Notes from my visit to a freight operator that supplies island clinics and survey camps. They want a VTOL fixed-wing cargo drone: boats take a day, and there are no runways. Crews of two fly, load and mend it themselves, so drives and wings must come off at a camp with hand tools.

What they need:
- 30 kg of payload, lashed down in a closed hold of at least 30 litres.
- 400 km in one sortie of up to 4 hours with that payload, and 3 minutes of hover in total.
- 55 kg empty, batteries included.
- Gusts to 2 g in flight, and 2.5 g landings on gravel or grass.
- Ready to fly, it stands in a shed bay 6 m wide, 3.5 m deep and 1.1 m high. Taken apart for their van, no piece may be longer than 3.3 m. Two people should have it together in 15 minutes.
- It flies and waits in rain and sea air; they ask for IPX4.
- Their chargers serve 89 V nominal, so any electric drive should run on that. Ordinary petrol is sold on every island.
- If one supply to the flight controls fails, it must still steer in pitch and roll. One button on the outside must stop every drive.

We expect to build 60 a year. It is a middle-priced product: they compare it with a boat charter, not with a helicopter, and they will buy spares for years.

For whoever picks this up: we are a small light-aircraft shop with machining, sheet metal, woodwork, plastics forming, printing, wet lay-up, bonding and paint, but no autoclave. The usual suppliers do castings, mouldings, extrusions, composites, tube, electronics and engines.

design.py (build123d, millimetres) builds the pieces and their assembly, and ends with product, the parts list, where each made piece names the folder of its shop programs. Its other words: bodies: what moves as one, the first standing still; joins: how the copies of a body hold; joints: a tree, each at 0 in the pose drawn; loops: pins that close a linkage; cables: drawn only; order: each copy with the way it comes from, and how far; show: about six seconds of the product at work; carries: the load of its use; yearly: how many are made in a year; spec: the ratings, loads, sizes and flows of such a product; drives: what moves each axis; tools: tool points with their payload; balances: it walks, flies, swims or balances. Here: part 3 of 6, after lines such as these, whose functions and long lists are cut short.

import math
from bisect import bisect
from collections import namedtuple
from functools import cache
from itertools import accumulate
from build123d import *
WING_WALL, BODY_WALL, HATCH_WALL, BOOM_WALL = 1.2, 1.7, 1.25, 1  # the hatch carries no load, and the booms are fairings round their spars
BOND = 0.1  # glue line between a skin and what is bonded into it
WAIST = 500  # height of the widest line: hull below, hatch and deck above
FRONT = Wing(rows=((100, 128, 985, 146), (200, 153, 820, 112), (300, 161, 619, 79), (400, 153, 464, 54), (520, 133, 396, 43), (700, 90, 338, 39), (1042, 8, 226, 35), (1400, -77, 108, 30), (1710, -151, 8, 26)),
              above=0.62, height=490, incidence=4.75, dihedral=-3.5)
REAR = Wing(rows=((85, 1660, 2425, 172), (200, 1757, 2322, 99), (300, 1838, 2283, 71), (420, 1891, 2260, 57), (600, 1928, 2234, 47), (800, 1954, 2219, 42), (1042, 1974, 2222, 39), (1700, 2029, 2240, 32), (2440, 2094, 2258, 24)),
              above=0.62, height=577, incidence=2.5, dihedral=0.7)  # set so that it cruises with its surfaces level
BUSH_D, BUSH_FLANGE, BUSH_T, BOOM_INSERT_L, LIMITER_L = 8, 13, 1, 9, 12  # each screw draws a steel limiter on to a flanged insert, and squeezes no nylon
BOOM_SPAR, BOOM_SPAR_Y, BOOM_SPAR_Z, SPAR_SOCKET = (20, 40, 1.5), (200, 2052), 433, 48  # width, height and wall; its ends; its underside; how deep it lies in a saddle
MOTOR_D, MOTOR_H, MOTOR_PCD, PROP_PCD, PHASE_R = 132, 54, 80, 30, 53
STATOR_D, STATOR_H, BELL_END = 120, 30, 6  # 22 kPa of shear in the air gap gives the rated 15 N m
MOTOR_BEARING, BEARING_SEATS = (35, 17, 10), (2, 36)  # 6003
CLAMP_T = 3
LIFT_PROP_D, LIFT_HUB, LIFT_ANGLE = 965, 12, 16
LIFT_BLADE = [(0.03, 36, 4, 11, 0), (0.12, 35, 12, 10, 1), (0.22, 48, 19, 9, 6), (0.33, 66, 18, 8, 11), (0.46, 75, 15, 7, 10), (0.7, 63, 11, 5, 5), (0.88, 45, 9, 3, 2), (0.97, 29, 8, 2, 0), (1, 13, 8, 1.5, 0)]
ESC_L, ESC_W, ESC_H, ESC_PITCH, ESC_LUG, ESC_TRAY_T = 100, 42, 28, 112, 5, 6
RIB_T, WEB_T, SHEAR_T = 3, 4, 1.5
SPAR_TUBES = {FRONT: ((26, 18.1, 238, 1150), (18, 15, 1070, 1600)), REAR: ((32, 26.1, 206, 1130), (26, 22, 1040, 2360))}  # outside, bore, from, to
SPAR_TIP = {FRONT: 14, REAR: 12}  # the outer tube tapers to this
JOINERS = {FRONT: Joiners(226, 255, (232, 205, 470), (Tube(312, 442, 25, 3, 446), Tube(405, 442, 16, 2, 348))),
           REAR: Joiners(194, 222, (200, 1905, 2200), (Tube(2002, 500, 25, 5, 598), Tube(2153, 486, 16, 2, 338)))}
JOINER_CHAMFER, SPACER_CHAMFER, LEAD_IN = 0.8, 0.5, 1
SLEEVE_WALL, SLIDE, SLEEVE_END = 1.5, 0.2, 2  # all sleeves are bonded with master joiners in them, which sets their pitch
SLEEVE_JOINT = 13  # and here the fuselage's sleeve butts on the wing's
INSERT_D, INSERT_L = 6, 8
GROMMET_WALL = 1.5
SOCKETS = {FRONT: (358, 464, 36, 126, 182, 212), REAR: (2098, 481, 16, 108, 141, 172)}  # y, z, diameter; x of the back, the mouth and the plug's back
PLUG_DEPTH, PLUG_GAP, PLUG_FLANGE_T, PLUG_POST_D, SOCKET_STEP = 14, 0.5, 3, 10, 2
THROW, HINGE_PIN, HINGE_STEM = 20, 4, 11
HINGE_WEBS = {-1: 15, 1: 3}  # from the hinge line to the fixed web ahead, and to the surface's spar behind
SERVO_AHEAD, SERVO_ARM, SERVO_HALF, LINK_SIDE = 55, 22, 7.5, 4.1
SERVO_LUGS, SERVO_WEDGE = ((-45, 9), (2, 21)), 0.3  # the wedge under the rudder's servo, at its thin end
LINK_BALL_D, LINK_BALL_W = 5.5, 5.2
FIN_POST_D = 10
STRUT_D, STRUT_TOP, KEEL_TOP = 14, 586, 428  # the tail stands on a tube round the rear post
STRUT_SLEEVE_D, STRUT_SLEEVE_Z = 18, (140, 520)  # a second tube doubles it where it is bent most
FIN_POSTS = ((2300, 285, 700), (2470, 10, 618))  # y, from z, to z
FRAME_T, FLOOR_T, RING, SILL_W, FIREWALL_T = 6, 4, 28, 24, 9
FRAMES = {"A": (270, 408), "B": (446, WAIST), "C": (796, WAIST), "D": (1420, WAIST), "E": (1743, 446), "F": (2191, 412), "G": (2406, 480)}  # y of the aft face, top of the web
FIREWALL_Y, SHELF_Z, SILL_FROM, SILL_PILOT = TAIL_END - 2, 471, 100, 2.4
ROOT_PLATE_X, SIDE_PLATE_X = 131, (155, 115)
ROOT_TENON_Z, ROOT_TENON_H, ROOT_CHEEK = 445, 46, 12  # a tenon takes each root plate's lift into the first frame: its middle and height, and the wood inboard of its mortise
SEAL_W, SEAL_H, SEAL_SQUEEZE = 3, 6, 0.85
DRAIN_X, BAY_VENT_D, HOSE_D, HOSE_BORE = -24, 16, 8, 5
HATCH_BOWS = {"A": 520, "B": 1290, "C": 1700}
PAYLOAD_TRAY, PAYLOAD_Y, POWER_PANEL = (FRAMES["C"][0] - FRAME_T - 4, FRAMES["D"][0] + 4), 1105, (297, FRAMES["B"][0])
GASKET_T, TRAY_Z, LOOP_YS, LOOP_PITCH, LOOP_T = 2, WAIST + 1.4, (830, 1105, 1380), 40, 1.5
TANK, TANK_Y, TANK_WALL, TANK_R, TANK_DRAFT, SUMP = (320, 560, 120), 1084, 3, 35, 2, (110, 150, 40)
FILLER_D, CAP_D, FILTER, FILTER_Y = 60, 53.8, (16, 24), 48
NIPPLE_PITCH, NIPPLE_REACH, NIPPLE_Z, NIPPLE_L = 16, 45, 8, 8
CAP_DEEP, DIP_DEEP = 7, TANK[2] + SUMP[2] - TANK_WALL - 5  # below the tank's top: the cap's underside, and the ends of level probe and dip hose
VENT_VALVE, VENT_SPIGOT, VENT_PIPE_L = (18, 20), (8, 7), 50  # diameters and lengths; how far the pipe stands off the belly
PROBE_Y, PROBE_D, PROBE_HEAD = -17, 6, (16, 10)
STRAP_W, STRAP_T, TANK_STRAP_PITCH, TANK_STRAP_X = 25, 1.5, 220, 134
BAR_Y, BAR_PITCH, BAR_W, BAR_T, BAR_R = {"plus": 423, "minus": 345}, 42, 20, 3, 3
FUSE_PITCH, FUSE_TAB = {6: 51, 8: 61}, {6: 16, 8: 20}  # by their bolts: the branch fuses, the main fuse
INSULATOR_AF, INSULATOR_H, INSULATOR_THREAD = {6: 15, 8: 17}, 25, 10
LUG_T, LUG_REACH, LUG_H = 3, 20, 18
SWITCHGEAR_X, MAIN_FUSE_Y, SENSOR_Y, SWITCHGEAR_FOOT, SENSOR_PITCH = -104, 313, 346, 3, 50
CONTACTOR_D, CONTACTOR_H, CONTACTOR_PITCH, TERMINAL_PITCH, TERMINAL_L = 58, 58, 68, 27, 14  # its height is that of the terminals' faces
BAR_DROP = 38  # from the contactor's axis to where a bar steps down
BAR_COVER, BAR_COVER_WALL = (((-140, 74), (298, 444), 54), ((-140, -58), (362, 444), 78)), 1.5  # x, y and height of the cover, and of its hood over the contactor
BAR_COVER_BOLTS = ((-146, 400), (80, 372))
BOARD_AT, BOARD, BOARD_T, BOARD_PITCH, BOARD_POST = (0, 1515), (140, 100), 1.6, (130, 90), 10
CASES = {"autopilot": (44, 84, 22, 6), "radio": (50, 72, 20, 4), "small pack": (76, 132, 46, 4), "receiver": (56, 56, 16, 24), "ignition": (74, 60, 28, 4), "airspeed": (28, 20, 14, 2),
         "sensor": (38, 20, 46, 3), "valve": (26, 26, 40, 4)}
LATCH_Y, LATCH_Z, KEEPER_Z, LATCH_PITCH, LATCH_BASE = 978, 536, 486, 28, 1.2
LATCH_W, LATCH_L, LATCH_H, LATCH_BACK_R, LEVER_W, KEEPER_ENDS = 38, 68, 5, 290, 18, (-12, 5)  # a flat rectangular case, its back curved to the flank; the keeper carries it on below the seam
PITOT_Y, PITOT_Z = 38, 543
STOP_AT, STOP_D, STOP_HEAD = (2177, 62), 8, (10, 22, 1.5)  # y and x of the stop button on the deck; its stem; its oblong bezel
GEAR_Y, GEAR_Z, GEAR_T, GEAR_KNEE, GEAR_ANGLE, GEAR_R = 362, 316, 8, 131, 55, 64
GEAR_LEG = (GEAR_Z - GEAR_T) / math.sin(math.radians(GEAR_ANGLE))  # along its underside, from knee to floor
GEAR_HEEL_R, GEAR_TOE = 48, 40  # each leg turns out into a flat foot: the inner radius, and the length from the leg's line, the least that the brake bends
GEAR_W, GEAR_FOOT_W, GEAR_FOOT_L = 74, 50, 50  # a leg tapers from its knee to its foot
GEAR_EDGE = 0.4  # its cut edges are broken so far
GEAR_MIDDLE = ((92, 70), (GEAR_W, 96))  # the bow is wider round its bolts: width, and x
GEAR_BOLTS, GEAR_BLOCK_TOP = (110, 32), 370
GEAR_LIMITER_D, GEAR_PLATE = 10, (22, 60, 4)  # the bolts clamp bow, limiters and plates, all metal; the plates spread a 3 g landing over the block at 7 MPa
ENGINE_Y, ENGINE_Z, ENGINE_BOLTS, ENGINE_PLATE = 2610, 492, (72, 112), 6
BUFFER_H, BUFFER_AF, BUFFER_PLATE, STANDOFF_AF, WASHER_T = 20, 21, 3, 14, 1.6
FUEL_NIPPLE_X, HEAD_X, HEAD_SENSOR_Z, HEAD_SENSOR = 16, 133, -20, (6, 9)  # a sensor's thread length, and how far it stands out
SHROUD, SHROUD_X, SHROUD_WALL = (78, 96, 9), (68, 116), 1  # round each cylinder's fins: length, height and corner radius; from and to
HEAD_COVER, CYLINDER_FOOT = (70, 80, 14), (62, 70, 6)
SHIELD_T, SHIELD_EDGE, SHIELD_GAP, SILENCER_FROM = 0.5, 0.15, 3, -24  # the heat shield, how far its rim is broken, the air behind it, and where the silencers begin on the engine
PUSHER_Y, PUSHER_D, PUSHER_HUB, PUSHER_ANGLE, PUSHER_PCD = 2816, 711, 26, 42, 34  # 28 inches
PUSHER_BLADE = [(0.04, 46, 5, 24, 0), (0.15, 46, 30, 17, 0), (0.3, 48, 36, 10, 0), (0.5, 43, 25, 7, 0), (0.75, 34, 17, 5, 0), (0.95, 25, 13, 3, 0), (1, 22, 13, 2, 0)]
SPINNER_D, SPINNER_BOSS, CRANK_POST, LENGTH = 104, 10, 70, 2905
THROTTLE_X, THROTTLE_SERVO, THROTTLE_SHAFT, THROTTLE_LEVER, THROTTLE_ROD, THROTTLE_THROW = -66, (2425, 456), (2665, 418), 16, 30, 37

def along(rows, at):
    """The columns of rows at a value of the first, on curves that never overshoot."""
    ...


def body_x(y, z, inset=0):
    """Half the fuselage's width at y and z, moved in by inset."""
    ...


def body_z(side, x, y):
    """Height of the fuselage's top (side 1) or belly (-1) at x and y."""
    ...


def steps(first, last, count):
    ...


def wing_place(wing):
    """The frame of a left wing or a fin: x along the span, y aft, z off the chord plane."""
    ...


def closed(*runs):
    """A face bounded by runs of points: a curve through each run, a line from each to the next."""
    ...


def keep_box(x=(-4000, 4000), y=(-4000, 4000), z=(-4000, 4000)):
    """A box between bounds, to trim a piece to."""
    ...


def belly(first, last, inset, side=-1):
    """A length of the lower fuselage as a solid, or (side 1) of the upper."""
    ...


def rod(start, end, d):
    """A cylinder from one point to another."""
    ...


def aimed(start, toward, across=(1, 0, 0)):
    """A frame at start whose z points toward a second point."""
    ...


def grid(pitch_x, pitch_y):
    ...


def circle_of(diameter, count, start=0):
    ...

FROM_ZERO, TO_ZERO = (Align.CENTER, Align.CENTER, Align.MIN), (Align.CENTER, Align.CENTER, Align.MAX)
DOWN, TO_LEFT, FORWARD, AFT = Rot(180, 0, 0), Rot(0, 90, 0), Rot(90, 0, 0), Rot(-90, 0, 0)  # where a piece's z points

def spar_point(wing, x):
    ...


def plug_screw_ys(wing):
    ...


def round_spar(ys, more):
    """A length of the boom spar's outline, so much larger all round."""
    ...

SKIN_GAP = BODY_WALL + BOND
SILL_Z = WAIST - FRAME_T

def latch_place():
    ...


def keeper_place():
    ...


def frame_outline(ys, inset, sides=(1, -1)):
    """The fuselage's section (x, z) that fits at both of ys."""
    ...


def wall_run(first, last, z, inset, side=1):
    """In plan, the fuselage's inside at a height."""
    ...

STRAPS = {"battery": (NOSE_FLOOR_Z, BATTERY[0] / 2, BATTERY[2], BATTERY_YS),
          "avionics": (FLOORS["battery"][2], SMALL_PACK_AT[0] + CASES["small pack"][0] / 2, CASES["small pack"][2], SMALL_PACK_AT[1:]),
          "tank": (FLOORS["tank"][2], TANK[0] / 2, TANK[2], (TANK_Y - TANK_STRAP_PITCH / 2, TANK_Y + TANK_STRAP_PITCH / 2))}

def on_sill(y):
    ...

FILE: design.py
def panel_screws():
    """x and y of the two screws a side that hold the power panel on the sills."""
    return [on_sill(POWER_PANEL[0] + 22), on_sill(POWER_PANEL[1] - 22)]


def tray_screws():
    """And of those that hold the payload tray, two through each lashing loop."""
    return [(x, y + way * LOOP_PITCH / 2) for x, y in map(on_sill, LOOP_YS) for way in (-1, 1)]


def make_sill():
    """The longeron along the hatch's edge, of the hull's own plastic, so that the two grow alike with heat. Lies about z = 0, so that both sides take it."""
    last = FRAMES["E"][0] - FRAME_T - BOND / 2
    with BuildPart() as strip:
        with BuildSketch():
            add(closed(wall_run(SILL_FROM, last, SILL_Z, SKIN_GAP + 0.05), wall_run(SILL_FROM, last, SILL_Z, SKIN_GAP + SILL_W)[::-1]))
            with Locations(*tray_screws(), *panel_screws()):
                Circle(SILL_PILOT / 2, mode=Mode.SUBTRACT)
        extrude(amount=FRAME_T / 2, both=True)
    return strip.part


def tray_outline(span, screws):
    with BuildSketch() as outline:
        add(closed(*(wall_run(*span, WAIST + FLOOR_T, BODY_WALL + SEAL_W, side) for side in (1, -1))))
        with Locations(*[(side * x, y) for side in (1, -1) for x, y in screws]):
            Circle(1.6, mode=Mode.SUBTRACT)
    return outline.sketch


def make_payload_tray():
    """The floor of the middle bay, and the lid of the tank's."""
    with BuildPart() as plate:
        with BuildSketch():
            add(tray_outline(PAYLOAD_TRAY, tray_screws()))
        extrude(amount=FRAME_T)
    return plate.part


def make_tray_gasket():
    """Drawn free: the tray squeezes it by 30%."""
    with BuildPart() as gasket:
        with BuildSketch():
            add(tray_outline(PAYLOAD_TRAY, tray_screws()))
            add(closed(*(wall_run(FRAMES["C"][0], FRAMES["D"][0] - FRAME_T, WAIST, SKIN_GAP + SILL_W, side) for side in (1, -1))), mode=Mode.SUBTRACT)
        extrude(amount=GASKET_T)
    return gasket.part


BRANCH_Y, CONTACTOR_AT = BAR_Y["plus"] - FUSE_PITCH[6], (SWITCHGEAR_X, BAR_Y["plus"] - TERMINAL_PITCH / 2)
TERMINALS = [(SWITCHGEAR_X, BAR_Y["plus"] - TERMINAL_PITCH), (SWITCHGEAR_X, BAR_Y["plus"])]
# x and y of the insulators, by their threads
INSULATORS = {6: [(0, BAR_Y["minus"]), *((side * BAR_PITCH, y) for y in (*BAR_Y.values(), BRANCH_Y) for side in (1, -1))], 8: [(SWITCHGEAR_X + dx, MAIN_FUSE_Y) for dx in (FUSE_PITCH[8], 0)]}
FEED_BARRELS = {"plus": (INSULATORS[8][0][0] + LUG_REACH, MAIN_FUSE_Y), "minus": (0, BAR_Y["minus"] + LUG_REACH)}
COIL_LEAD_Z, SENSOR_LEAD_Z = 6, 14  # above the panel


def panel_bolts():
    """x and y of the M5 bolts of the contactor, and of the M4 ones of current sensor and cover."""
    return ([(CONTACTOR_AT[0] + x, CONTACTOR_AT[1] + y) for x, y in circle_of(CONTACTOR_PITCH, 2, 135)],
            [*((SWITCHGEAR_X + side * SENSOR_PITCH / 2, SENSOR_Y) for side in (1, -1)), *BAR_COVER_BOLTS])


def make_power_panel():
    with BuildPart() as plate:
        with BuildSketch():
            add(tray_outline(POWER_PANEL, panel_screws()))
            for places, d in zip((*INSULATORS.values(), *panel_bolts()), (6.6, 9, 5.5, 4.5)):
                with Locations(*places):
                    Circle(d / 2, mode=Mode.SUBTRACT)
            with Locations(*[(side * (BAR_PITCH + LUG_REACH), y) for side in (1, -1) for y in (BAR_Y["minus"], BRANCH_Y)]):  # the wings' cables go down here
                Circle(8, mode=Mode.SUBTRACT)
            with Locations((120, sum(POWER_PANEL) / 2)):
                RectangleRounded(50, 100, 12, mode=Mode.SUBTRACT)
        extrude(amount=FLOOR_T)
    return plate.part


def make_bus_bar():
    """The minus bar: the packs' lead comes to its middle, and each side's to one end."""
    with BuildPart() as bar:
        with BuildSketch():
            RectangleRounded(2 * BAR_PITCH + BAR_W, BAR_W, 3)
            with GridLocations(BAR_PITCH, 0, 3, 1):
                Circle(3.3, mode=Mode.SUBTRACT)
        extrude(amount=BAR_T)
    return bar.part


# A bar that steps down from a terminal of the contactor: where it steps, how far, and the places and diameters of its lower holes.
Crank = namedtuple("Crank", "at drop holes")
PLUS_BAR = Crank(BAR_DROP, CONTACTOR_H - INSULATOR_H, [(side * BAR_PITCH - SWITCHGEAR_X, 6.6) for side in (-1, 1)])
FUSE_LINK = Crank(BAR_DROP - TERMINAL_PITCH / 2, CONTACTOR_H - INSULATOR_H - LUG_T, [(TERMINALS[0][1] - MAIN_FUSE_Y, 9)])


def cranked_bar(size):
    """Along x, from its hole on the terminal."""
    ends = -BAR_W / 2, size.holes[-1][0] + BAR_W / 2
    with BuildPart() as bar:
        with BuildSketch(Plane.XZ) as side:
            under, over = ([(ends[0], t), (size.at + t, t), (size.at + t, t - size.drop), (ends[1], t - size.drop)] for t in (0, BAR_T))
            Polygon(*under, *over[::-1], align=None)
            for corners, r in ((under[1], over[2]), BAR_R), ((over[1], under[2]), BAR_R + BAR_T):
                fillet([side.vertices().sort_by_distance(corner)[0] for corner in corners], r)
        extrude(amount=BAR_W / 2, both=True)
        for x, d in (0, 9), *size.holes:
            with Locations((x, 0)):
                Hole(d / 2)
    return bar.part


def make_plus_bar():
    """From the contactor to both branch fuses."""
    return cranked_bar(PLUS_BAR)


def make_fuse_link():
    """From the main fuse through the current sensor to the contactor."""
    return cranked_bar(FUSE_LINK)


def make_bar_cover():
    """Shuts in all live metal of the panel. The packs' two leads pass its top, the coil's and the sensor's its rim.."""
    with BuildPart() as cover:
        with BuildSketch():
            for x, y in BAR_COVER_BOLTS:
                with Locations((x - math.copysign(5, x), y)):
                    SlotCenterToCenter(10, 12)
                with Locations((x, y)):
                    Circle(2.25, mode=Mode.SUBTRACT)
        extrude(amount=SWITCHGEAR_FOOT)
        for inset, mode in (0, Mode.ADD), (BAR_COVER_WALL, Mode.SUBTRACT):
            for (x0, x1), (y0, y1), high in BAR_COVER:
                with BuildSketch(), Locations(((x0 + x1) / 2, (y0 + y1) / 2)):
                    RectangleRounded(x1 - x0 - 2 * inset, y1 - y0 - 2 * inset, 6 - inset)
                extrude(amount=high - inset, mode=mode)
        (right, _), (_, aft), high = BAR_COVER[0]
        with Locations(*[(*at, high) for at in FEED_BARRELS.values()]):
            Hole(11, 2 * BAR_COVER_WALL)
        for at, z in ((SWITCHGEAR_X, aft), COIL_LEAD_Z), ((right, SENSOR_Y), SENSOR_LEAD_Z):
            with Locations(at):
                Box(11, 11, z + 3, align=FROM_ZERO, mode=Mode.SUBTRACT)
    return cover.part

def make_root_plate():
    """Carries the front wing's sleeves into two frames. Lies about x = 0."""
    first, last = FRAMES["A"][0] + BOND / 2, FRAMES["B"][0] - FRAME_T - BOND / 2
    with BuildPart() as plate:
        with BuildSketch(Plane.YZ):
            with Locations((first, 405)):
                Rectangle(last - first, SILL_Z - 4 - 405, align=Align.MIN)
            with Locations((first, ROOT_TENON_Z)):
                Rectangle(2 * FRAME_T, ROOT_TENON_H)
            for y, z, d, *_ in JOINERS[FRONT].tubes:
                with Locations((y, z)):
                    Circle(d / 2 + SLEEVE_WALL, mode=Mode.SUBTRACT)
            with Locations(SOCKETS[FRONT][:2]):
                Circle(SOCKETS[FRONT][2] / 2 - SOCKET_STEP, mode=Mode.SUBTRACT)
        extrude(amount=FRAME_T / 2, both=True)
    return plate.part


SIDE_PLATE_SPAN = FRAMES["E"][0], FRAMES["F"][0] - FRAME_T
SIDE_PLATE_SKEW = math.atan2(SIDE_PLATE_X[0] - SIDE_PLATE_X[1], SIDE_PLATE_SPAN[1] - SIDE_PLATE_SPAN[0])
SIDE_PLATE_PLACE = Pos(SIDE_PLATE_X[0], SIDE_PLATE_SPAN[0], WAIST) * Rot(0, 0, math.degrees(SIDE_PLATE_SKEW))


def make_side_plate():
    """Follows the rear bay's wall and carries the rear wing's sleeves. Lies about x = 0."""
    stretch, skew = 1 / math.cos(SIDE_PLATE_SKEW), FRAME_T / 2 * math.tan(SIDE_PLATE_SKEW)

    def at(y):
        return (y - SIDE_PLATE_SPAN[0]) * stretch

    with BuildPart() as plate:
        with BuildSketch(Plane.YZ):
            with Locations((at(sum(SIDE_PLATE_SPAN) / 2), 0)):
                Rectangle(at(SIDE_PLATE_SPAN[1]) - 2 * skew - BOND, 76)
            for y, z, d in *((y, z, d + 2 * SLEEVE_WALL) for y, z, d, *_ in JOINERS[REAR].tubes), SOCKETS[REAR][:3]:
                with Locations((at(y), z - WAIST)):
                    Ellipse(d / 2 * stretch + skew, d / 2, mode=Mode.SUBTRACT)
            with Locations((70, 0), (170, 0)):
                SlotOverall(76, 40, mode=Mode.SUBTRACT)
        extrude(amount=FRAME_T / 2, both=True)
    return plate.part


def hatch_bow(name):
    """Stiffens the hatch; its two tabs drop between the sills and locate it. Over the payload tray it has none."""
    y = HATCH_BOWS[name]
    ys, over_tray = (y - WEB_T, y), PAYLOAD_TRAY[0] < y < PAYLOAD_TRAY[1]
    edge = min(body_x(at, SILL_Z, SKIN_GAP + SILL_W) for at in ys) - 0.6
    with BuildPart() as bow:
        with BuildSketch(Plane.XZ):
            add(frame_outline(ys, HATCH_WALL + BOND, (1,)))
            with Locations((0, TRAY_Z + FRAME_T + 2 if over_tray else WAIST + 0.5)):
                Rectangle(500, 20, align=(Align.CENTER, Align.MAX), mode=Mode.SUBTRACT)
            with Locations((0, WAIST + 8)):
                Ellipse(edge + 6, body_z(1, 0, y) - WAIST - 28, mode=Mode.SUBTRACT)
            for side in () if over_tray else (1, -1):
                Polygon(*[(side * (edge + dx), WAIST + dz) for dx, dz in ((-9, -9), (-3, -9), (0, -4), (0, 0.5), (12, 0.5), (12, 16), (3, 30), (-9, 12))][::side], align=None)
                with Locations((side * (edge + SILL_W), WAIST)):  # clears the seal
                    Rectangle(2 * SEAL_W + 2, 2 * SEAL_H + 2, mode=Mode.SUBTRACT)
        extrude(amount=WEB_T)
    return bow.part


def make_latch_backing():
    with BuildPart() as plate:
        with BuildSketch():
            Rectangle(14, LATCH_PITCH + 20)
            with Locations((0, LATCH_PITCH / 2), (0, -LATCH_PITCH / 2)):
                Circle(1, mode=Mode.SUBTRACT)
        extrude(amount=-FRAME_T)
    return plate.part


# ================================================================ landing gear
LEG_PLACE = Pos(GEAR_KNEE, 0, -GEAR_T) * Rot(0, GEAR_ANGLE, 0)  # in the bow's frame: x down the left leg's underside
GEAR_SETBACK = GEAR_R * math.tan(math.radians(GEAR_ANGLE) / 2)
HEEL_SETBACK = (GEAR_HEEL_R + GEAR_T) * math.tan(math.radians(GEAR_ANGLE) / 2)


def make_gear_bow():
    """Both front legs and their turned-out feet in one spring, its top at z = 0."""
    angle = math.radians(GEAR_ANGLE)
    heel, shift = GEAR_KNEE + GEAR_LEG * math.cos(angle), GEAR_T * math.tan(angle / 2)
    under = [(GEAR_KNEE, -GEAR_T), (heel, -GEAR_Z), (heel + GEAR_TOE, -GEAR_Z)]
    over = [(GEAR_KNEE + shift, 0), (heel + shift, GEAR_T - GEAR_Z), (heel + GEAR_TOE, GEAR_T - GEAR_Z)]
    with BuildPart() as bow:
        with BuildSketch(Plane.XZ) as front:
            left = [*under, *over[::-1]]
            Polygon(*left, *((-x, z) for x, z in left[::-1]), align=None)
            for (x, z), r in (under[0], GEAR_R), (over[0], GEAR_R + GEAR_T), (under[1], GEAR_HEEL_R + GEAR_T), (over[1], GEAR_HEEL_R):
                fillet([front.vertices().sort_by_distance((side * x, z))[0] for side in (1, -1)], r)
        extrude(amount=GEAR_W / 2, both=True)
        with BuildSketch():
            quarter = [(x, wide / 2) for wide, x in GEAR_MIDDLE]
            half = [*((x, -y) for x, y in quarter), *quarter[::-1]]
            Polygon(*half, *((-x, -y) for x, y in half), align=None)
        extrude(amount=-GEAR_T)
        waste = [(GEAR_SETBACK + 2, GEAR_W / 2), (GEAR_LEG - GEAR_FOOT_L, GEAR_FOOT_W / 2), (GEAR_LEG + GEAR_TOE, GEAR_FOOT_W / 2), (GEAR_LEG + GEAR_TOE, GEAR_W), (GEAR_SETBACK + 2, GEAR_W)]
        with BuildSketch(*[Plane(Rot(0, 0, turn) * LEG_PLACE) for turn in (0, 180)]):
            Polygon(*waste, align=None)
            mirror(about=Plane.XZ)
        extrude(amount=GEAR_T + GEAR_TOE, both=True, mode=Mode.SUBTRACT)
        cut_faces = bow.faces().filter_by(lambda face: abs(face.normal_at().Y) > 0.5 or abs(face.normal_at().X) > 0.99)
        chamfer({edge for face in cut_faces for edge in face.edges() if edge.length > GEAR_T + 1 or edge.length < GEAR_T - 1}, GEAR_EDGE)
        with Locations(*grid(*GEAR_BOLTS)):
            Hole(3.3)
    return bow.part


def make_gear_pad():
    """Between the bow and the belly."""
    with BuildPart() as pad:
        with BuildSketch(Plane.XY.offset(GEAR_Z)), Locations((0, GEAR_Y)):
            RectangleRounded(2 * GEAR_MIDDLE[1][1] - 12, GEAR_W, 8)
        extrude(amount=40)
        add(belly(GEAR_Y - 50, GEAR_Y + 50, -BOND), mode=Mode.SUBTRACT)
        with Locations(*[(x, GEAR_Y + y, GEAR_BLOCK_TOP) for x, y in grid(*GEAR_BOLTS)]):
            Hole(GEAR_LIMITER_D / 2 + BOND, 80)
    return pad.part


def make_gear_block():
    """Two beams that carry the landing load from the belly into two frames."""
    first, last = FRAMES["A"][0] + BOND / 2, FRAMES["B"][0] - FRAME_T - BOND / 2
    with BuildPart() as block:
        with BuildSketch(Plane.XY.offset(GEAR_BLOCK_TOP)):
            with Locations(*[(side * GEAR_BOLTS[0] / 2, (first + last) / 2) for side in (1, -1)]):
                Rectangle(12, last - first)
            with Locations((0, GEAR_Y)):
                Rectangle(GEAR_BOLTS[0], 8)
                with GridLocations(GEAR_BOLTS[0], 0, 2, 1):
                    RectangleRounded(*GEAR_PLATE[:2], 4)
        extrude(amount=-70)
        add(belly(first - 10, last + 10, SKIN_GAP), mode=Mode.INTERSECT)
        with Locations(*[(x, GEAR_Y + y, GEAR_BLOCK_TOP) for x, y in grid(*GEAR_BOLTS)]):
            Hole(GEAR_LIMITER_D / 2 + BOND, 80)
    return block.part


def make_gear_plate():
    """Lies on a beam of the gear block and on its two limiters."""
    with BuildPart() as plate:
        with BuildSketch():
            RectangleRounded(*GEAR_PLATE[:2], 4)
            with GridLocations(0, GEAR_BOLTS[1], 1, 2):
                Circle(3.3, mode=Mode.SUBTRACT)
        extrude(amount=GEAR_PLATE[2])
    return plate.part


# ================================================================ fuel tank and board
def tank_solid(inset):
    """About its middle, with draft from there up and down."""
    wide, long, high = (size - 2 * inset for size in TANK)
    with BuildPart() as tank:
        with BuildSketch():
            RectangleRounded(wide, long, 50 - inset)
        extrude(amount=high / 2, taper=TANK_DRAFT)
        fillet(tank.faces().sort_by(Axis.Z)[-1].edges(), TANK_R - inset)
        mirror(about=Plane.XY)
        with Locations(*[Pos(0, y, TANK[2] / 2 + 14) * TO_LEFT for y in (-170, -60, 60, 170)]):  # stiffening beads
            Cylinder(20 + inset, 400, mode=Mode.SUBTRACT)
        with BuildSketch(Plane.XY.offset(-high / 2)):
            RectangleRounded(SUMP[0] - 12 - 2 * inset, SUMP[1] - 12 - 2 * inset, 24 - inset)
        extrude(amount=-SUMP[2], taper=TANK_DRAFT)
        fillet(tank.faces().sort_by(Axis.Z)[0].edges(), 10 - inset)
        fillet(tank.faces().filter_by(Plane.XY).sort_by(Axis.Z)[1].inner_wires()[0].edges(), 4 + inset)
    return tank.part


def make_fuel_tank():
    """18 litres, under the payload at the centre of gravity. The sump in its middle holds 8 minutes' fuel, and stays fed to the last 1.3 litres at 10 degrees of pitch."""
    with BuildPart() as tank:
        add(tank_solid(0))
        add(tank_solid(TANK_WALL), mode=Mode.SUBTRACT)
        add(rod((0, 0, 0), (0, 0, TANK[2]), FILLER_D), mode=Mode.SUBTRACT)
    return tank.part


def make_avionics_board():
    """Feeds servos, autopilot, ignition and contactor from two packs, each through a fuse of its own, and hands on their signals."""
    with BuildPart() as board:
        with BuildSketch():
            Rectangle(*BOARD)
            with Locations(*grid(*BOARD_PITCH)):
                Circle(1.6, mode=Mode.SUBTRACT)
        extrude(amount=BOARD_T)
    return board.part


# ================================================================ bought parts
HEADS = {"cap": {3: (5.5, 3), 4: (7, 4), 5: (8.5, 5), 6: (10, 6)}, "button": {3: (5.7, 1.65), 4: (7.6, 2.2), 6: (10.5, 3.3), 8: (14, 4.4)}, "tapping": {2.2: (4.2, 1.8), 2.9: (5.5, 2.4)}, "sunk": {5: (11.2, 3.1)}}
NUTS = {4: (7, 5), 5: (8, 6.2), 6: (10, 7), 8: (13, 6.8)}
HEX_HEADS = {6: (10, 4), 8: (13, 5.3)}
WASHERS = {"plain": {6: (12, 6.4, WASHER_T), 8: (16, 8.4, WASHER_T)}, "large": {5: (15, 5.3, 1.2), 6: (18, 6.4, WASHER_T)}, "conical": {6: (14, 6.4, 1.5), 8: (18, 8.4, 2)}}  # the conical ones as pressed flat


@cache
def make_screw(kind, d, length):
    across, high = HEADS[kind][d]
    with BuildPart() as screw:
        Cylinder(d / 2, length, align=TO_ZERO)
        if kind == "sunk":
            Cone(d / 2, across / 2, high, align=TO_ZERO)
        else:
            Cylinder(across / 2, high, align=FROM_ZERO)
            fillet(screw.edges().sort_by(Axis.Z)[-1], high * (0.1 if kind == "cap" else 0.7))
        with BuildSketch(Plane.XY.offset(0 if kind == "sunk" else high)):
            RegularPolygon(d * (0.4 if kind == "cap" else 0.3), 6, major_radius=False)
        extrude(amount=-0.55 * high, mode=Mode.SUBTRACT)
    return screw.part


def make_hexagon(across, high, bore):
    with BuildPart() as nut:
        with BuildSketch():
            RegularPolygon(across / 2, 6, major_radius=False)
            Circle(bore / 2, mode=Mode.SUBTRACT)
        extrude(amount=high)
    return nut.part


def make_nut(d):
    return make_hexagon(*NUTS[d], d)


def make_tube(d, bore, length):
    with BuildPart() as tube:
        with BuildSketch():
            Circle(d / 2)
            if bore:
                Circle(bore / 2, mode=Mode.SUBTRACT)
        extrude(amount=length)
    return tube.part


def make_bolt(d, length):
    across, high = HEX_HEADS[d]
    with BuildPart() as bolt:
        Cylinder(d / 2, length, align=TO_ZERO)
        with BuildSketch():
            RegularPolygon(across / 2, 6, major_radius=False)
        extrude(amount=high)
    return bolt.part


def make_washer(d=6, kind="plain"):
    return make_tube(*WASHERS[kind][d])


def make_fin_post(which):
    _, low, high = FIN_POSTS[which]
    return make_tube(FIN_POST_D - BOND / 2, 0, high - low)


def make_tail_strut():
    return make_tube(STRUT_D - BOND / 2, FIN_POST_D + BOND, STRUT_TOP - FIN_POSTS[1][1])


def make_strut_sleeve():
    return make_tube(STRUT_SLEEVE_D - BOND / 2, STRUT_D + BOND, STRUT_SLEEVE_Z[1] - STRUT_SLEEVE_Z[0])


def make_boom_spar():
    wall = BOOM_SPAR[2]
    with BuildPart() as tube:
        add(round_spar(BOOM_SPAR_Y, 0))
        add(round_spar((0, LENGTH), -wall), mode=Mode.SUBTRACT)
    return tube.part


def make_flanged_bush(length, bore):
    """A limiter or an insert: it stands on z = 0, its flange on top."""
    with BuildPart() as bush:
        Cylinder(BUSH_D / 2, length, align=FROM_ZERO)
        add(rod((0, 0, length - BUSH_T), (0, 0, length), BUSH_FLANGE))
        Hole(bore / 2)
    return bush.part


def make_insert():
    with BuildPart() as insert:
        Cylinder(INSERT_D / 2, INSERT_L, align=TO_ZERO)
        Hole(2.5)
    return insert.part


def make_threaded_rod(length):
    with BuildPart() as bar:
        Cylinder(1.5, length, align=TO_ZERO)
    return bar.part


def make_case(wide, long, high, r=3):
    with BuildPart() as case:
        Box(wide, long, high, align=FROM_ZERO)
        fillet(case.edges().filter_by(Axis.Z), r)
        chamfer(case.faces().sort_by(Axis.Z)[-1].edges(), 1)
    return case.part


def make_spar(wing, which):
    """The outer tube is parallel where it lies in the inner one, and tapers from there."""
    (d, bore, first, last), joint = SPAR_TUBES[wing][which], SPAR_TUBES[wing][0][-1]
    if not which:
        return make_tube(d, bore, (spar_point(wing, last) - spar_point(wing, first)).length)
    butt, length = ((spar_point(wing, x) - spar_point(wing, first)).length for x in (joint, last))
    outside = [(d / 2, 0), (d / 2, butt), (SPAR_TIP[wing] / 2, length)]
    with BuildPart() as tube:
        with BuildSketch(Plane.XZ):
            Polygon(*outside, *((r - (d - bore) / 2, z) for r, z in outside[::-1]), align=None)
        revolve()
    return tube.part


def spar_place(wing, which):
    first, last = (spar_point(wing, x) for x in SPAR_TUBES[wing][which][2:])
    return wing_place(wing) * aimed(first, last, (0, 0, 1))


def sleeve_length(wing, which, where):
    joint = JOINERS[wing].lock + SLEEVE_JOINT
    return 2 * joint if where == "body" else JOINERS[wing].tubes[which].reach - joint


def make_sleeve(wing, which, where):
    """Across the fuselage; or in a wing, with its outer end plugged."""
    d, length = JOINERS[wing].tubes[which].d, sleeve_length(wing, which, where)
    with BuildPart() as tube:
        Cylinder(d / 2 + SLEEVE_WALL - BOND / 2, length, align=FROM_ZERO)
        Cylinder((d + SLIDE) / 2, length - SLEEVE_END * (where == "wing"), align=FROM_ZERO, mode=Mode.SUBTRACT)
    return tube.part


def sleeve_place(wing, which, where):
    y, z, *_ = JOINERS[wing].tubes[which]
    return Pos((JOINERS[wing].lock + SLEEVE_JOINT) * (-1 if where == "body" else 1), y, z) * TO_LEFT


def make_socket(wing):
    """Along z, from its back. The front one's shoulder bears on the root plate."""
    _, _, d, back, mouth, _ = SOCKETS[wing]
    with BuildPart() as socket:
        Cylinder((d - BOND) / 2 - SOCKET_STEP, mouth - back, align=FROM_ZERO)
        add(rod((0, 0, ROOT_PLATE_X + FRAME_T / 2 - back if wing is FRONT else 0), (0, 0, mouth - back), d - BOND))
        with BuildSketch(Plane.XY.offset(mouth - back)):
            Circle(d / 2 - 2)
            with Locations((d / 2 - 2, 0)):
                Rectangle(3, 2, mode=Mode.SUBTRACT)  # the key
        extrude(amount=-PLUG_DEPTH, mode=Mode.SUBTRACT)
        with Locations((0, 0, mouth - back)):
            Cone(d / 2 - 4, d / 2 - 2 + LEAD_IN, 2 + LEAD_IN, align=TO_ZERO, mode=Mode.SUBTRACT)
    return socket.part


def make_plug(wing):
    """In its socket's frame. Its body floats 1 mm in its flange, so that the joiners alone place the wing; it is drawn in one."""
    y, _, d, back, mouth, end = SOCKETS[wing]
    face, ears = mouth - back + PLUG_GAP, [at - y for at in plug_screw_ys(wing)]
    with BuildPart() as plug:
        with BuildSketch(Plane.XY.offset(face)):
            Circle(d / 2 - 2.05)
            with Locations((d / 2 - 2, 0)):
                Rectangle(3.2, 2.2, mode=Mode.SUBTRACT)
        extrude(amount=-PLUG_DEPTH)
        add(rod((0, 0, face), (0, 0, end - back), d - 1))
        with BuildSketch(Plane.XY.offset(end - back)):
            SlotCenterToCenter(ears[1] - ears[0], PLUG_POST_D, rotation=90)
            with Locations(*[(0, at) for at in ears]):
                Circle(1.6, mode=Mode.SUBTRACT)
        extrude(amount=-PLUG_FLANGE_T)
    return plug.part


def make_motor_base():
    """The mounting face is z = 0; the motor hangs below it."""
    with BuildPart() as base:
        Cylinder(48, 8, align=TO_ZERO)
        Cylinder(20, BEARING_SEATS[1] + MOTOR_BEARING[2], align=TO_ZERO)
        Hole(14)
        for z in BEARING_SEATS:
            add(rod((0, 0, -z), (0, 0, -z - MOTOR_BEARING[2]), MOTOR_BEARING[0]), mode=Mode.SUBTRACT)
        with Locations(*circle_of(MOTOR_PCD, 4, 45)):
            Hole(2.5, 8)
        with Locations(*circle_of(70, 4)):
            Hole(9, 8)
    return base.part


def make_motor_stator():
    with BuildPart() as stator:
        with BuildSketch(Plane.XY.offset(-12)):
            Circle(STATOR_D / 2)
            Circle(20, mode=Mode.SUBTRACT)
            with PolarLocations(STATOR_D / 2 - 7, 18):
                Rectangle(20, 2.5, mode=Mode.SUBTRACT)
            with PolarLocations(31, 6):
                Circle(8, mode=Mode.SUBTRACT)
        extrude(amount=-STATOR_H)
    return stator.part


def make_motor_bell():
    bore, hub, end = STATOR_D / 2 + 0.6, -BEARING_SEATS[1] - MOTOR_BEARING[2], BELL_END - MOTOR_H
    with BuildPart() as bell:
        with BuildSketch(Plane.XZ):
            Polygon((0, -2), (8.48, -2), (8.48, hub), (11, hub), (11, end), (54, end), (bore, end + 4), (bore, -8), (MOTOR_D / 2, -8), (MOTOR_D / 2, hub), (56, end - 4), (23, end - 4),
                    (23, -MOTOR_H), (5, -MOTOR_H), (5, -MOTOR_H - 8), (0, -MOTOR_H - 8), align=None)
        revolve()
        with Locations(*[(*at, end + 1) for at in circle_of(78, 8)]):
            Hole(10, BELL_END)
        for x, y in circle_of(PROP_PCD, 4, 45):
            add(rod((x, y, -MOTOR_H), (x, y, end), 4), mode=Mode.SUBTRACT)
    return bell.part


def propeller(diameter, rows, hub_d, hub_h, seat_d, bolts, bolt_d, hand):
    """Two blades along x, thrust toward +z; hand 1 turns anticlockwise seen from there."""
    def section(share):
        chord, pitch, thick, lead = along(rows, share)
        turn = complex(math.cos(math.radians(pitch)), math.sin(math.radians(pitch)))
        points = [turn * complex(lead + chord / 2 * math.cos(a), thick / 2 * math.sin(a) * (1 + 0.35 * math.cos(a))) for a in steps(0, 2 * math.pi, 12)[:-1]]
        return Face(Wire([Edge.make_spline([Vector(share * diameter / 2, hand * p.real, p.imag) for p in points], periodic=True, parameters=list(range(13)))]))

    with BuildPart() as blade:
        loft([section(share) for share in steps(rows[0][0], 1, 24)])
    with BuildPart() as screw:
        with PolarLocations(0, 2):
            add(blade.part)
        Cylinder(hub_d / 2, hub_h)
        for side in 1, -1:  # the hub's faces stay flat
            add(rod((0, 0, side * hub_h / 2), (0, 0, side * 30), seat_d), mode=Mode.SUBTRACT)
        Cylinder(5.02, 60, mode=Mode.SUBTRACT)
        with Locations(*bolts):
            Cylinder(bolt_d / 2, 60, mode=Mode.SUBTRACT)
    return screw.part


@cache
def make_lift_propeller(hand):
    return propeller(LIFT_PROP_D, LIFT_BLADE, 48, LIFT_HUB, 54, circle_of(PROP_PCD, 4, 45), 4.2, hand)


def make_pusher():
    return propeller(PUSHER_D, PUSHER_BLADE, 56, PUSHER_HUB, SPINNER_D + 2, circle_of(PUSHER_PCD, 6), 5.2, -1)


def clamp_plate(d, thick, bolts, bolt_d, bore):
    with BuildPart() as plate:
        with BuildSketch():
            Circle(d / 2)
            Circle(bore / 2, mode=Mode.SUBTRACT)
            with Locations(*bolts):
                Circle(bolt_d / 2, mode=Mode.SUBTRACT)
        extrude(amount=thick)
    return plate.part


def make_rotor_clamp_plate():
    return clamp_plate(46, CLAMP_T, circle_of(PROP_PCD, 4, 45), 4.5, 10)


def make_pusher_clamp_plate():
    return clamp_plate(54, CLAMP_T, circle_of(PUSHER_PCD, 6), 5.5, 10.5)


def make_speed_controller():
    with BuildPart() as case:
        Box(ESC_W, ESC_L, ESC_H, align=TO_ZERO)
        with Locations((0, 0, -ESC_H)), GridLocations(6, 0, 6, 1):
            Box(3.5, ESC_L, 6, align=FROM_ZERO, mode=Mode.SUBTRACT)
        with BuildSketch():
            SlotCenterToCenter(ESC_PITCH, 12, rotation=90)
        extrude(amount=-ESC_LUG)
        with Locations((0, ESC_PITCH / 2), (0, -ESC_PITCH / 2)):
            Hole(2.25)
    return case.part


def make_servo_case():
    """The arm turns about x at the origin."""
    with BuildPart() as case:
        add(keep_box((-39, -5), (-9, 27), (-SERVO_HALF, SERVO_HALF)))
        chamfer(case.edges().filter_by(Axis.X), 1)
        for x, y in SERVO_LUGS:
            with BuildSketch(Plane.XY.offset(-1.25)):
                with Locations((x + math.copysign(4, -22 - x), y)):
                    SlotCenterToCenter(8, 7)
                with Locations((x, y)):
                    Circle(1.25, mode=Mode.SUBTRACT)
            extrude(amount=2.5)
        add(rod((-17, 0, 0), (-4, 0, 0), 6), mode=Mode.SUBTRACT)
    return case.part


def crank(length, hub):
    """A lever about x whose tapped eye lies at z = length."""
    with BuildPart() as lever:
        with BuildSketch(Plane.YZ):
            Circle(hub / 2)
            with Locations((0, length / 2)):
                SlotCenterToCenter(abs(length), 7, rotation=90)
            with Locations((0, length)):
                Circle(1.5, mode=Mode.SUBTRACT)
        extrude(amount=1.5, both=True)
    return lever.part


def make_servo_output():
    with BuildPart() as output:
        add(crank(-SERVO_ARM, 10))
        add(rod((-16.95, 0, 0), (0, 0, 0), 5.94))
    return output.part


def make_ball_link():
    """Its eye lies along x, its tapped shank along z."""
    with BuildPart() as link:
        add(rod((-1.6, 0, 0), (1.6, 0, 0), 8.6))
        add(rod((0, 0, 3), (0, 0, 17), 4.8))
        Sphere(LINK_BALL_D / 2 + 0.03, rotation=(0, 90, 0), mode=Mode.SUBTRACT)
        add(rod((0, 0, 6), (0, 0, 17), 3), mode=Mode.SUBTRACT)
    return link.part


def make_link_ball():
    """Its screw clamps it to the arm, and the link swivels on it."""
    with BuildPart() as ball:
        Sphere(LINK_BALL_D / 2, rotation=(0, 90, 0))
        add(rod((-LINK_BALL_W / 2, 0, 0), (LINK_BALL_W / 2, 0, 0), 4.2))
        add(rod((-4, 0, 0), (4, 0, 0), 3.05), mode=Mode.SUBTRACT)
    return ball.part


def make_hinge_fork():
    """A hinge point about x: this half goes forward into the rear spar. Its steel pin is drawn with it."""
    with BuildPart() as fork:
        add(rod((-3, 0, 0), (3, 0, 0), 5))
        add(rod((0, -1, 0), (0, -HINGE_WEBS[-1] - WEB_T, 0), HINGE_PIN))
        add(rod((-1.1, 0, 0), (1.1, 0, 0), 5.3), mode=Mode.SUBTRACT)
        add(rod((-2, 0, 0), (2, 0, 0), 1.6))
    return fork.part


def make_hinge_tongue():
    with BuildPart() as tongue:
        add(rod((-1, 0, 0), (1, 0, 0), 5))
        add(keep_box((-1, 1), (0, 3.5), (-1.4, 1.4)))
        add(rod((0, 2.9, 0), (0, HINGE_STEM, 0), HINGE_PIN))
        add(rod((-2, 0, 0), (2, 0, 0), 1.66), mode=Mode.SUBTRACT)
    return tongue.part


CYLINDER_Y = {1: 86, -1: 70}  # aft of the engine's back plate: left, right
PLUG_X = 139
CRANK_FLANGE = PUSHER_Y - ENGINE_Y - 4


def make_engine():
    """A flat twin with shrouded cylinders and head covers, about y, its back plate's front face at y = 0; the carburettor hangs below."""
    throttle = (THROTTLE_SHAFT[0] - ENGINE_Y, THROTTLE_SHAFT[1] - ENGINE_Z)
    with BuildPart() as engine:
        with BuildSketch(Plane.XZ):
            RectangleRounded(ENGINE_BOLTS[0] + 20, ENGINE_BOLTS[1] + 20, 10)
            with Locations(*grid(*ENGINE_BOLTS)):
                Circle(3.3, mode=Mode.SUBTRACT)
        extrude(amount=-ENGINE_PLATE)
        with BuildSketch():
            Polygon((0, 6), (34, 6), (34, 30), (42, 36), (42, 124), (27, 136), (21, 172), (0, 172), align=None)
        revolve(axis=Axis.Y)
        with BuildSketch(*[Plane(Rot(0, turn, 0)) for turn in range(0, 360, 90)]):  # ribs on the bearing's nose
            Polygon((15, 120), (42, 120), (25, 170), (15, 170), align=None)
        extrude(amount=2.5, both=True)
        for side, y in CYLINDER_Y.items():
            def across(x):
                return Plane((side * x, y, 0), (0, 1, 0), (side, 0, 0))

            (long, high, corner), (first, last) = SHROUD, SHROUD_X
            for inset, mode in (0, Mode.ADD), (SHROUD_WALL, Mode.SUBTRACT):  # the shroud is open at its foot
                with BuildSketch(across(first)):
                    RectangleRounded(long - 2 * inset, high - 2 * inset, corner - inset)
                extrude(amount=last - first - inset, mode=mode)
            add(keep_box((side * (first + 4), side * (last - 4)), (y, y + long), (corner + 1 - high / 2, high / 2 - corner - 1)), mode=Mode.SUBTRACT)  # and aft, where the propeller draws the air out
            add(rod((0, y, 0), (side * (last + 4), y, 0), 56))
            with BuildSketch(*[across(x) for x in steps(first + 6, last - 7, 5)]), Locations((4, 0)):  # cooling fins
                RectangleRounded(long - 12, high - 16, 10)
            extrude(amount=2)
            with BuildSketch(across(20)):
                RectangleRounded(*CYLINDER_FOOT)
            extrude(amount=30)
            with BuildSketch(across(50)), GridLocations(CYLINDER_FOOT[0] - 13, CYLINDER_FOOT[1] - 13, 2, 2):  # its four screws
                Circle(4.25)
            extrude(amount=5)
            with BuildPart() as cover:
                with BuildSketch(across(last + 3)):
                    RectangleRounded(*HEAD_COVER)
                extrude(amount=HEAD_X - last - 3)
                fillet(cover.faces().sort_by(Axis.X)[-(side > 0)].edges(), 7)
            add(rod((side * HEAD_X, y, 0), (side * (PLUG_X + 5), y, 0), 14))  # plug cap
            add(rod((side * PLUG_X, y, 0), (side * (PLUG_X + 13), y, 0), 5))
            add(rod((side * PLUG_X, y, 0), (side * PLUG_X, y - 30, 0), 9))
            add(keep_box((side * 84, side * last), (y - 22, y + 22), (-48, -22)))  # exhaust flange
            add(rod((side * HEAD_X, y, HEAD_SENSOR_Z), (side * (HEAD_X - HEAD_SENSOR[0] - 2), y, HEAD_SENSOR_Z), 4), mode=Mode.SUBTRACT)
        add(keep_box((-20, 20), (throttle[0] - 20, throttle[0] + 20), (-94, -30)))
        add(rod((0, throttle[0], -94), (0, throttle[0], -108), 34))
        add(rod((FUEL_NIPPLE_X, throttle[0] - 32, -78), (FUEL_NIPPLE_X, throttle[0], -78), HOSE_BORE))  # fuel nipple
        add(rod((THROTTLE_X + 1.6, *throttle), (0, *throttle), 12))
        add(rod((THROTTLE_X, *throttle), (0, *throttle), 6), mode=Mode.SUBTRACT)
        add(rod((0, 20, 0), (0, 180, 0), 25), mode=Mode.SUBTRACT)
    return engine.part


def make_crankshaft():
    """Along z, from the engine's back plate; the propeller's hub is part of it."""
    with BuildPart() as shaft:
        with BuildSketch(Plane.XZ):
            Polygon((0, 20.05), (12.47, 20.05), (12.47, 172.2), (18, 172.2), (18, CRANK_FLANGE - 12), (28, CRANK_FLANGE - 10), (28, CRANK_FLANGE), (5, CRANK_FLANGE), (5, CRANK_FLANGE + CRANK_POST), (0, CRANK_FLANGE + CRANK_POST), align=None)
        revolve()
        with Locations(*[(*at, CRANK_FLANGE) for at in circle_of(PUSHER_PCD, 6)]):
            Hole(2.5, 10)
        with Locations((0, 0, CRANK_FLANGE + CRANK_POST)):
            Hole(2.5, 14)
    return shaft.part


def make_throttle_lever():
    """The carburettor's own spring, inside the shaft's boss, shuts it to idle if the rod comes off."""
    with BuildPart() as lever:
        add(crank(THROTTLE_LEVER, 11))
        add(rod((0, 0, 0), (-THROTTLE_X - 0.05, 0, 0), 5.94))
    return lever.part


def make_silencer(side):
    """In the engine's frame: a box under a cylinder, with its pipe pointing down beside the tail."""
    y = CYLINDER_Y[side]
    with BuildPart() as silencer:
        add(keep_box((side * 84, side * 126), (SILENCER_FROM, y + 20), (-104, -64)))
        fillet(silencer.edges(), 6)
        add(keep_box((side * 90, side * 118), (y - 18, y + 12), (-66, -48)))
        add(rod((side * 106, SILENCER_FROM + 18, -98), (side * 106, SILENCER_FROM + 18, -216), 24))
        add(rod((side * 106, SILENCER_FROM + 18, -108), (side * 106, SILENCER_FROM + 18, -218), 21), mode=Mode.SUBTRACT)
    return silencer.part


def make_spinner_plate():
    return clamp_plate(SPINNER_D, 4, circle_of(PUSHER_PCD, 6), 5.5, 10.05)


def make_spinner_cone():
    """Stands on its back plate, with a slot for each blade."""
    long, post = LENGTH - PUSHER_Y, CRANK_FLANGE + CRANK_POST + ENGINE_Y - PUSHER_Y
    with BuildPart() as cone:
        with BuildSketch(Plane.XZ):
            Ellipse(SPINNER_D / 2, long)
            with BuildSketch(mode=Mode.SUBTRACT):
                Ellipse(SPINNER_D / 2 - 1.5, long - 1.5)
                with Locations((0, post)):
                    Rectangle(18, long, align=(Align.CENTER, Align.MIN), mode=Mode.SUBTRACT)
            Rectangle(SPINNER_D, 2 * long, align=Align.MIN, mode=Mode.INTERSECT)
        revolve()
        Box(2 * SPINNER_D, 52, PUSHER_HUB + 6, align=FROM_ZERO, mode=Mode.SUBTRACT)
        Cylinder(2.75, 2 * long, align=FROM_ZERO, mode=Mode.SUBTRACT)
        add(rod((0, 0, post + SPINNER_BOSS), (0, 0, long), 9.5), mode=Mode.SUBTRACT)
    return cone.part


def make_grommet(bore, wall):
    """Guards leads or a hose in a wall below z = 0; drawn 0.2 full all round."""
    with BuildPart() as grommet:
        Cylinder(bore / 2 + GROMMET_WALL + 0.2, wall, align=TO_ZERO)
        Cylinder(bore / 2 + GROMMET_WALL + 2, 1.5, align=FROM_ZERO)
        Hole(bore / 2)
    return grommet.part


def make_buffer():
    """A spanner holds each end plate while its stud is tightened, so that the rubber isn't wound up."""
    with BuildPart() as buffer:
        Cylinder(10, BUFFER_H, align=FROM_ZERO)
        with BuildSketch(Plane.XY, Plane.XY.offset(BUFFER_H - BUFFER_PLATE)):
            RegularPolygon(BUFFER_AF / 2, 6, major_radius=False)
        extrude(amount=BUFFER_PLATE)
        add(rod((0, 0, -18), (0, 0, BUFFER_H + 10), 6))
    return buffer.part


def make_head_sensor():
    """Screwed into a cylinder head, whose face is z = 0."""
    thread, out = HEAD_SENSOR
    with BuildPart() as sensor:
        with BuildSketch():
            RegularPolygon(3.5, 6, major_radius=False)
        extrude(amount=5)
        add(rod((0, 0, -thread), (0, 0, out), 4))
    return sensor.part


def latch_screw_seats():
    """Two holes, with pockets for the heads."""
    return [rod((0, side * LATCH_PITCH / 2, z), (0, side * LATCH_PITCH / 2, 2 * LATCH_H), d) for side in (1, -1) for z, d in ((-LATCH_H, 3.2), (LATCH_BASE, 6.5))]


def make_latch():
    """Its back touches z = 0; x points down, toward the keeper. Safety button and lever lie flush in the case, and the lever's bail hooks under the keeper's post."""
    with BuildPart() as latch:
        with BuildSketch(Plane.XZ), Locations((0, -LATCH_BACK_R)):
            Circle(LATCH_BACK_R + LATCH_H)
            Circle(LATCH_BACK_R, mode=Mode.SUBTRACT)
        extrude(amount=LATCH_W, both=True)
        with BuildSketch():
            RectangleRounded(LATCH_L, LATCH_W, 2)
        extrude(amount=2 * LATCH_H, both=True, mode=Mode.INTERSECT)
        with BuildSketch(Plane.XY.offset(LATCH_BASE)):
            for x, long in (-21, 14), (16, 48):  # the gaps round button and lever
                with Locations((x, 0)):
                    RectangleRounded(long + 2, LEVER_W + 2, 2)
                    RectangleRounded(long, LEVER_W, 1, mode=Mode.SUBTRACT)
        extrude(amount=LATCH_H, mode=Mode.SUBTRACT)
        with BuildSketch(Plane(latch_place().inverse() * keeper_place()).offset(2)), Locations((-9, 0)):  # the bail
            RectangleRounded(24, LEVER_W - 2, 2)
            with Locations((4, 0)):
                Rectangle(10, LEVER_W - 8, mode=Mode.SUBTRACT)
        extrude(amount=2)
        add(latch_screw_seats(), mode=Mode.SUBTRACT)
    return latch.part

def make_keeper():
    first, last = KEEPER_ENDS
    with BuildPart() as keeper:
        with BuildSketch(), Locations(((first + last) / 2, 0)):
            RectangleRounded(last - first, LATCH_W, 2)
        extrude(amount=LATCH_H)
        add(keep_box(y=(-LEVER_W / 2, LEVER_W / 2), z=(LATCH_BASE, LATCH_H)), mode=Mode.SUBTRACT)
        with BuildSketch(Plane.XZ):  # the hooked post
            Polygon((-4, 0), (0, 0), (0, 4.1), (1.5, 4.1), (1.5, LATCH_H), (-4, LATCH_H), align=None)
        extrude(amount=4, both=True)
        add(latch_screw_seats(), mode=Mode.SUBTRACT)
    return keeper.part


def make_pitot():
    """Its mast is z, its tube points forward."""
    with BuildPart() as probe:
        add(rod((0, 0, -38), (0, 0, 3), 8))
        add(rod((0, 0, 0), (0, -PITOT_Y, 0), 4))
    return probe.part


def make_stop_button():
    """An oblong key in a flat bezel, along y; a nut holds its threaded stem."""
    wide, long, high = STOP_HEAD
    with BuildPart() as button:
        for inset, top in (0, high), (1.5, 2 * high):
            with BuildSketch():
                SlotOverall(long - 2 * inset, wide - 2 * inset, rotation=90)
            extrude(amount=top)
        Cylinder(STOP_D / 2, 22, align=TO_ZERO)
    return button.part


def make_strap(what):
    """A closed band round packs or tank and under their floor, whose top is z = 0."""
    _, half, high, _ = STRAPS[what]
    corners = [(TANK_STRAP_X, -FLOOR_T), (half, 18), (half, high)] if what == "tank" else [(half, -FLOOR_T), (half, high)]
    with BuildPart() as band:
        with BuildSketch(Plane.XZ):
            with BuildSketch(mode=Mode.PRIVATE) as held:
                Polygon(*corners, *[(-x, z) for x, z in corners[::-1]], align=None)
                if what == "tank":
                    fillet(held.vertices().group_by(Axis.Y)[-1], TANK_R)
            add(offset(held.sketch, STRAP_T, mode=Mode.PRIVATE))
            add(held.sketch, mode=Mode.SUBTRACT)
        extrude(amount=STRAP_W / 2, both=True)
    return band.part


def make_lashing_loop():
    with BuildPart() as loop:
        with BuildSketch():
            SlotCenterToCenter(LOOP_PITCH, 9, rotation=90)
            with Locations((0, LOOP_PITCH / 2), (0, -LOOP_PITCH / 2)):
                Circle(1.6, mode=Mode.SUBTRACT)
        extrude(amount=LOOP_T)
        Box(5, STRAP_W + 7, 7, align=FROM_ZERO)
        Box(10, STRAP_W + 2, 4, align=FROM_ZERO, mode=Mode.SUBTRACT)
    return loop.part


def make_contactor():
    """A sealed can on a foot, with two M8 studs on top."""
    with BuildPart() as contactor:
        with BuildSketch():
            SlotCenterToCenter(CONTACTOR_PITCH, 12, rotation=135)
            with Locations(*circle_of(CONTACTOR_PITCH, 2, 135)):
                Circle(2.75, mode=Mode.SUBTRACT)
        extrude(amount=SWITCHGEAR_FOOT)
        Cylinder(CONTACTOR_D / 2, CONTACTOR_H - 2, align=FROM_ZERO)
        with GridLocations(0, TERMINAL_PITCH, 1, 2):
            Cylinder(9, CONTACTOR_H, align=FROM_ZERO)
            Cylinder(4, CONTACTOR_H + TERMINAL_L, align=FROM_ZERO)
        Box(40, 2, CONTACTOR_H + BAR_T, align=FROM_ZERO)  # the barrier between them
    return contactor.part


def make_current_sensor():
    """The fuse link passes through its window, along y."""
    with BuildPart() as sensor:
        add(make_case(*CASES["sensor"]))
        with BuildSketch():
            SlotCenterToCenter(SENSOR_PITCH, 11)
            with GridLocations(SENSOR_PITCH, 0, 2, 1):
                Circle(2.25, mode=Mode.SUBTRACT)
        extrude(amount=SWITCHGEAR_FOOT)
        with Locations((0, 0, INSULATOR_H + LUG_T + BAR_T / 2)):
            Box(BAR_W + 3, 40, BAR_T + 6, mode=Mode.SUBTRACT)
    return sensor.part


def make_insulator(d):
    """A tapped brass insert lies flush in each end; the two don't meet."""
    with BuildPart() as post:
        with BuildSketch():
            RegularPolygon(INSULATOR_AF[d] / 2, 6, major_radius=False)
        extrude(amount=INSULATOR_H)
        for z in 0, INSULATOR_H - INSULATOR_THREAD:
            add(rod((0, 0, z), (0, 0, z + INSULATOR_THREAD), d), mode=Mode.SUBTRACT)
    return post.part


def make_fuse(d):
    """For bolts of d. Its tabs lie on z = 0, along y."""
    pitch, tab = FUSE_PITCH[d], FUSE_TAB[d]
    with BuildPart() as fuse:
        with BuildSketch():
            SlotCenterToCenter(pitch, tab, rotation=90)
            with GridLocations(0, pitch, 1, 2):
                Circle(d / 2 + 0.2, mode=Mode.SUBTRACT)
        extrude(amount=LUG_T)
        with Locations((0, 0, -2)):
            Box(tab + 2, pitch - tab - 7, 14, align=FROM_ZERO)
    return fuse.part


def make_tank_bush(hole, plug):
    """A rubber bush in the tank's wall, drawn free: the plug squeezes its wall by a fifth. z points out of the tank."""
    more = (hole - plug) / 16
    r0, r1 = plug / 2 - more, hole / 2 + more
    with BuildPart() as bush:
        with BuildSketch(Plane.XZ):
            Polygon((r0, 2), (r1 + 3, 2), (r1 + 3, 0), (r1, 0), (r1, -TANK_WALL), (r1 + 0.7, -TANK_WALL), (r1 - 0.5, -TANK_WALL - 2), (r0, -TANK_WALL - 2), align=None)
        revolve()
    return bush.part


def make_filler_cap():
    """Its bead catches under the bush. Three nipples point aft: for fuelling, feed and breather. Dip hose, clunk, vent valve and level probe hang from it, and come out with it."""
    with BuildPart() as cap:
        add(rod((0, 0, -CAP_DEEP), (0, 0, 2), CAP_D))
        add(rod((0, 0, -CAP_DEEP), (0, 0, -TANK_WALL - 2), CAP_D + 1))
        add(rod((0, 0, 2), (0, 0, NIPPLE_Z + 5), FILLER_D + 6))
        for x in 0, NIPPLE_PITCH:
            add(rod((x, 0, -CAP_DEEP), (x, 0, -CAP_DEEP - NIPPLE_L), HOSE_BORE))
        for x in -NIPPLE_PITCH, 0, NIPPLE_PITCH:
            add(rod((x, 0, NIPPLE_Z), (x, NIPPLE_REACH, NIPPLE_Z), HOSE_BORE))
            add(rod((x, 0, NIPPLE_Z), (x, NIPPLE_REACH, NIPPLE_Z), 3), mode=Mode.SUBTRACT)
            add(rod((x, 0, NIPPLE_Z + 2), (x, 0, -CAP_DEEP - NIPPLE_L), 3.4), mode=Mode.SUBTRACT)
        with Locations((-NIPPLE_PITCH, 0, -CAP_DEEP)):
            Cylinder(VENT_SPIGOT[0] / 2, VENT_SPIGOT[1], align=FROM_ZERO, mode=Mode.SUBTRACT)
        with Locations((0, PROBE_Y)):
            Hole(PROBE_D / 2)
        half = PROBE_HEAD[0] / 2 + 1
        add(keep_box((-half, half), (-FILLER_D, PROBE_Y + half), (NIPPLE_Z - PROBE_HEAD[1] / 2, FILLER_D)), mode=Mode.SUBTRACT)
    return cap.part
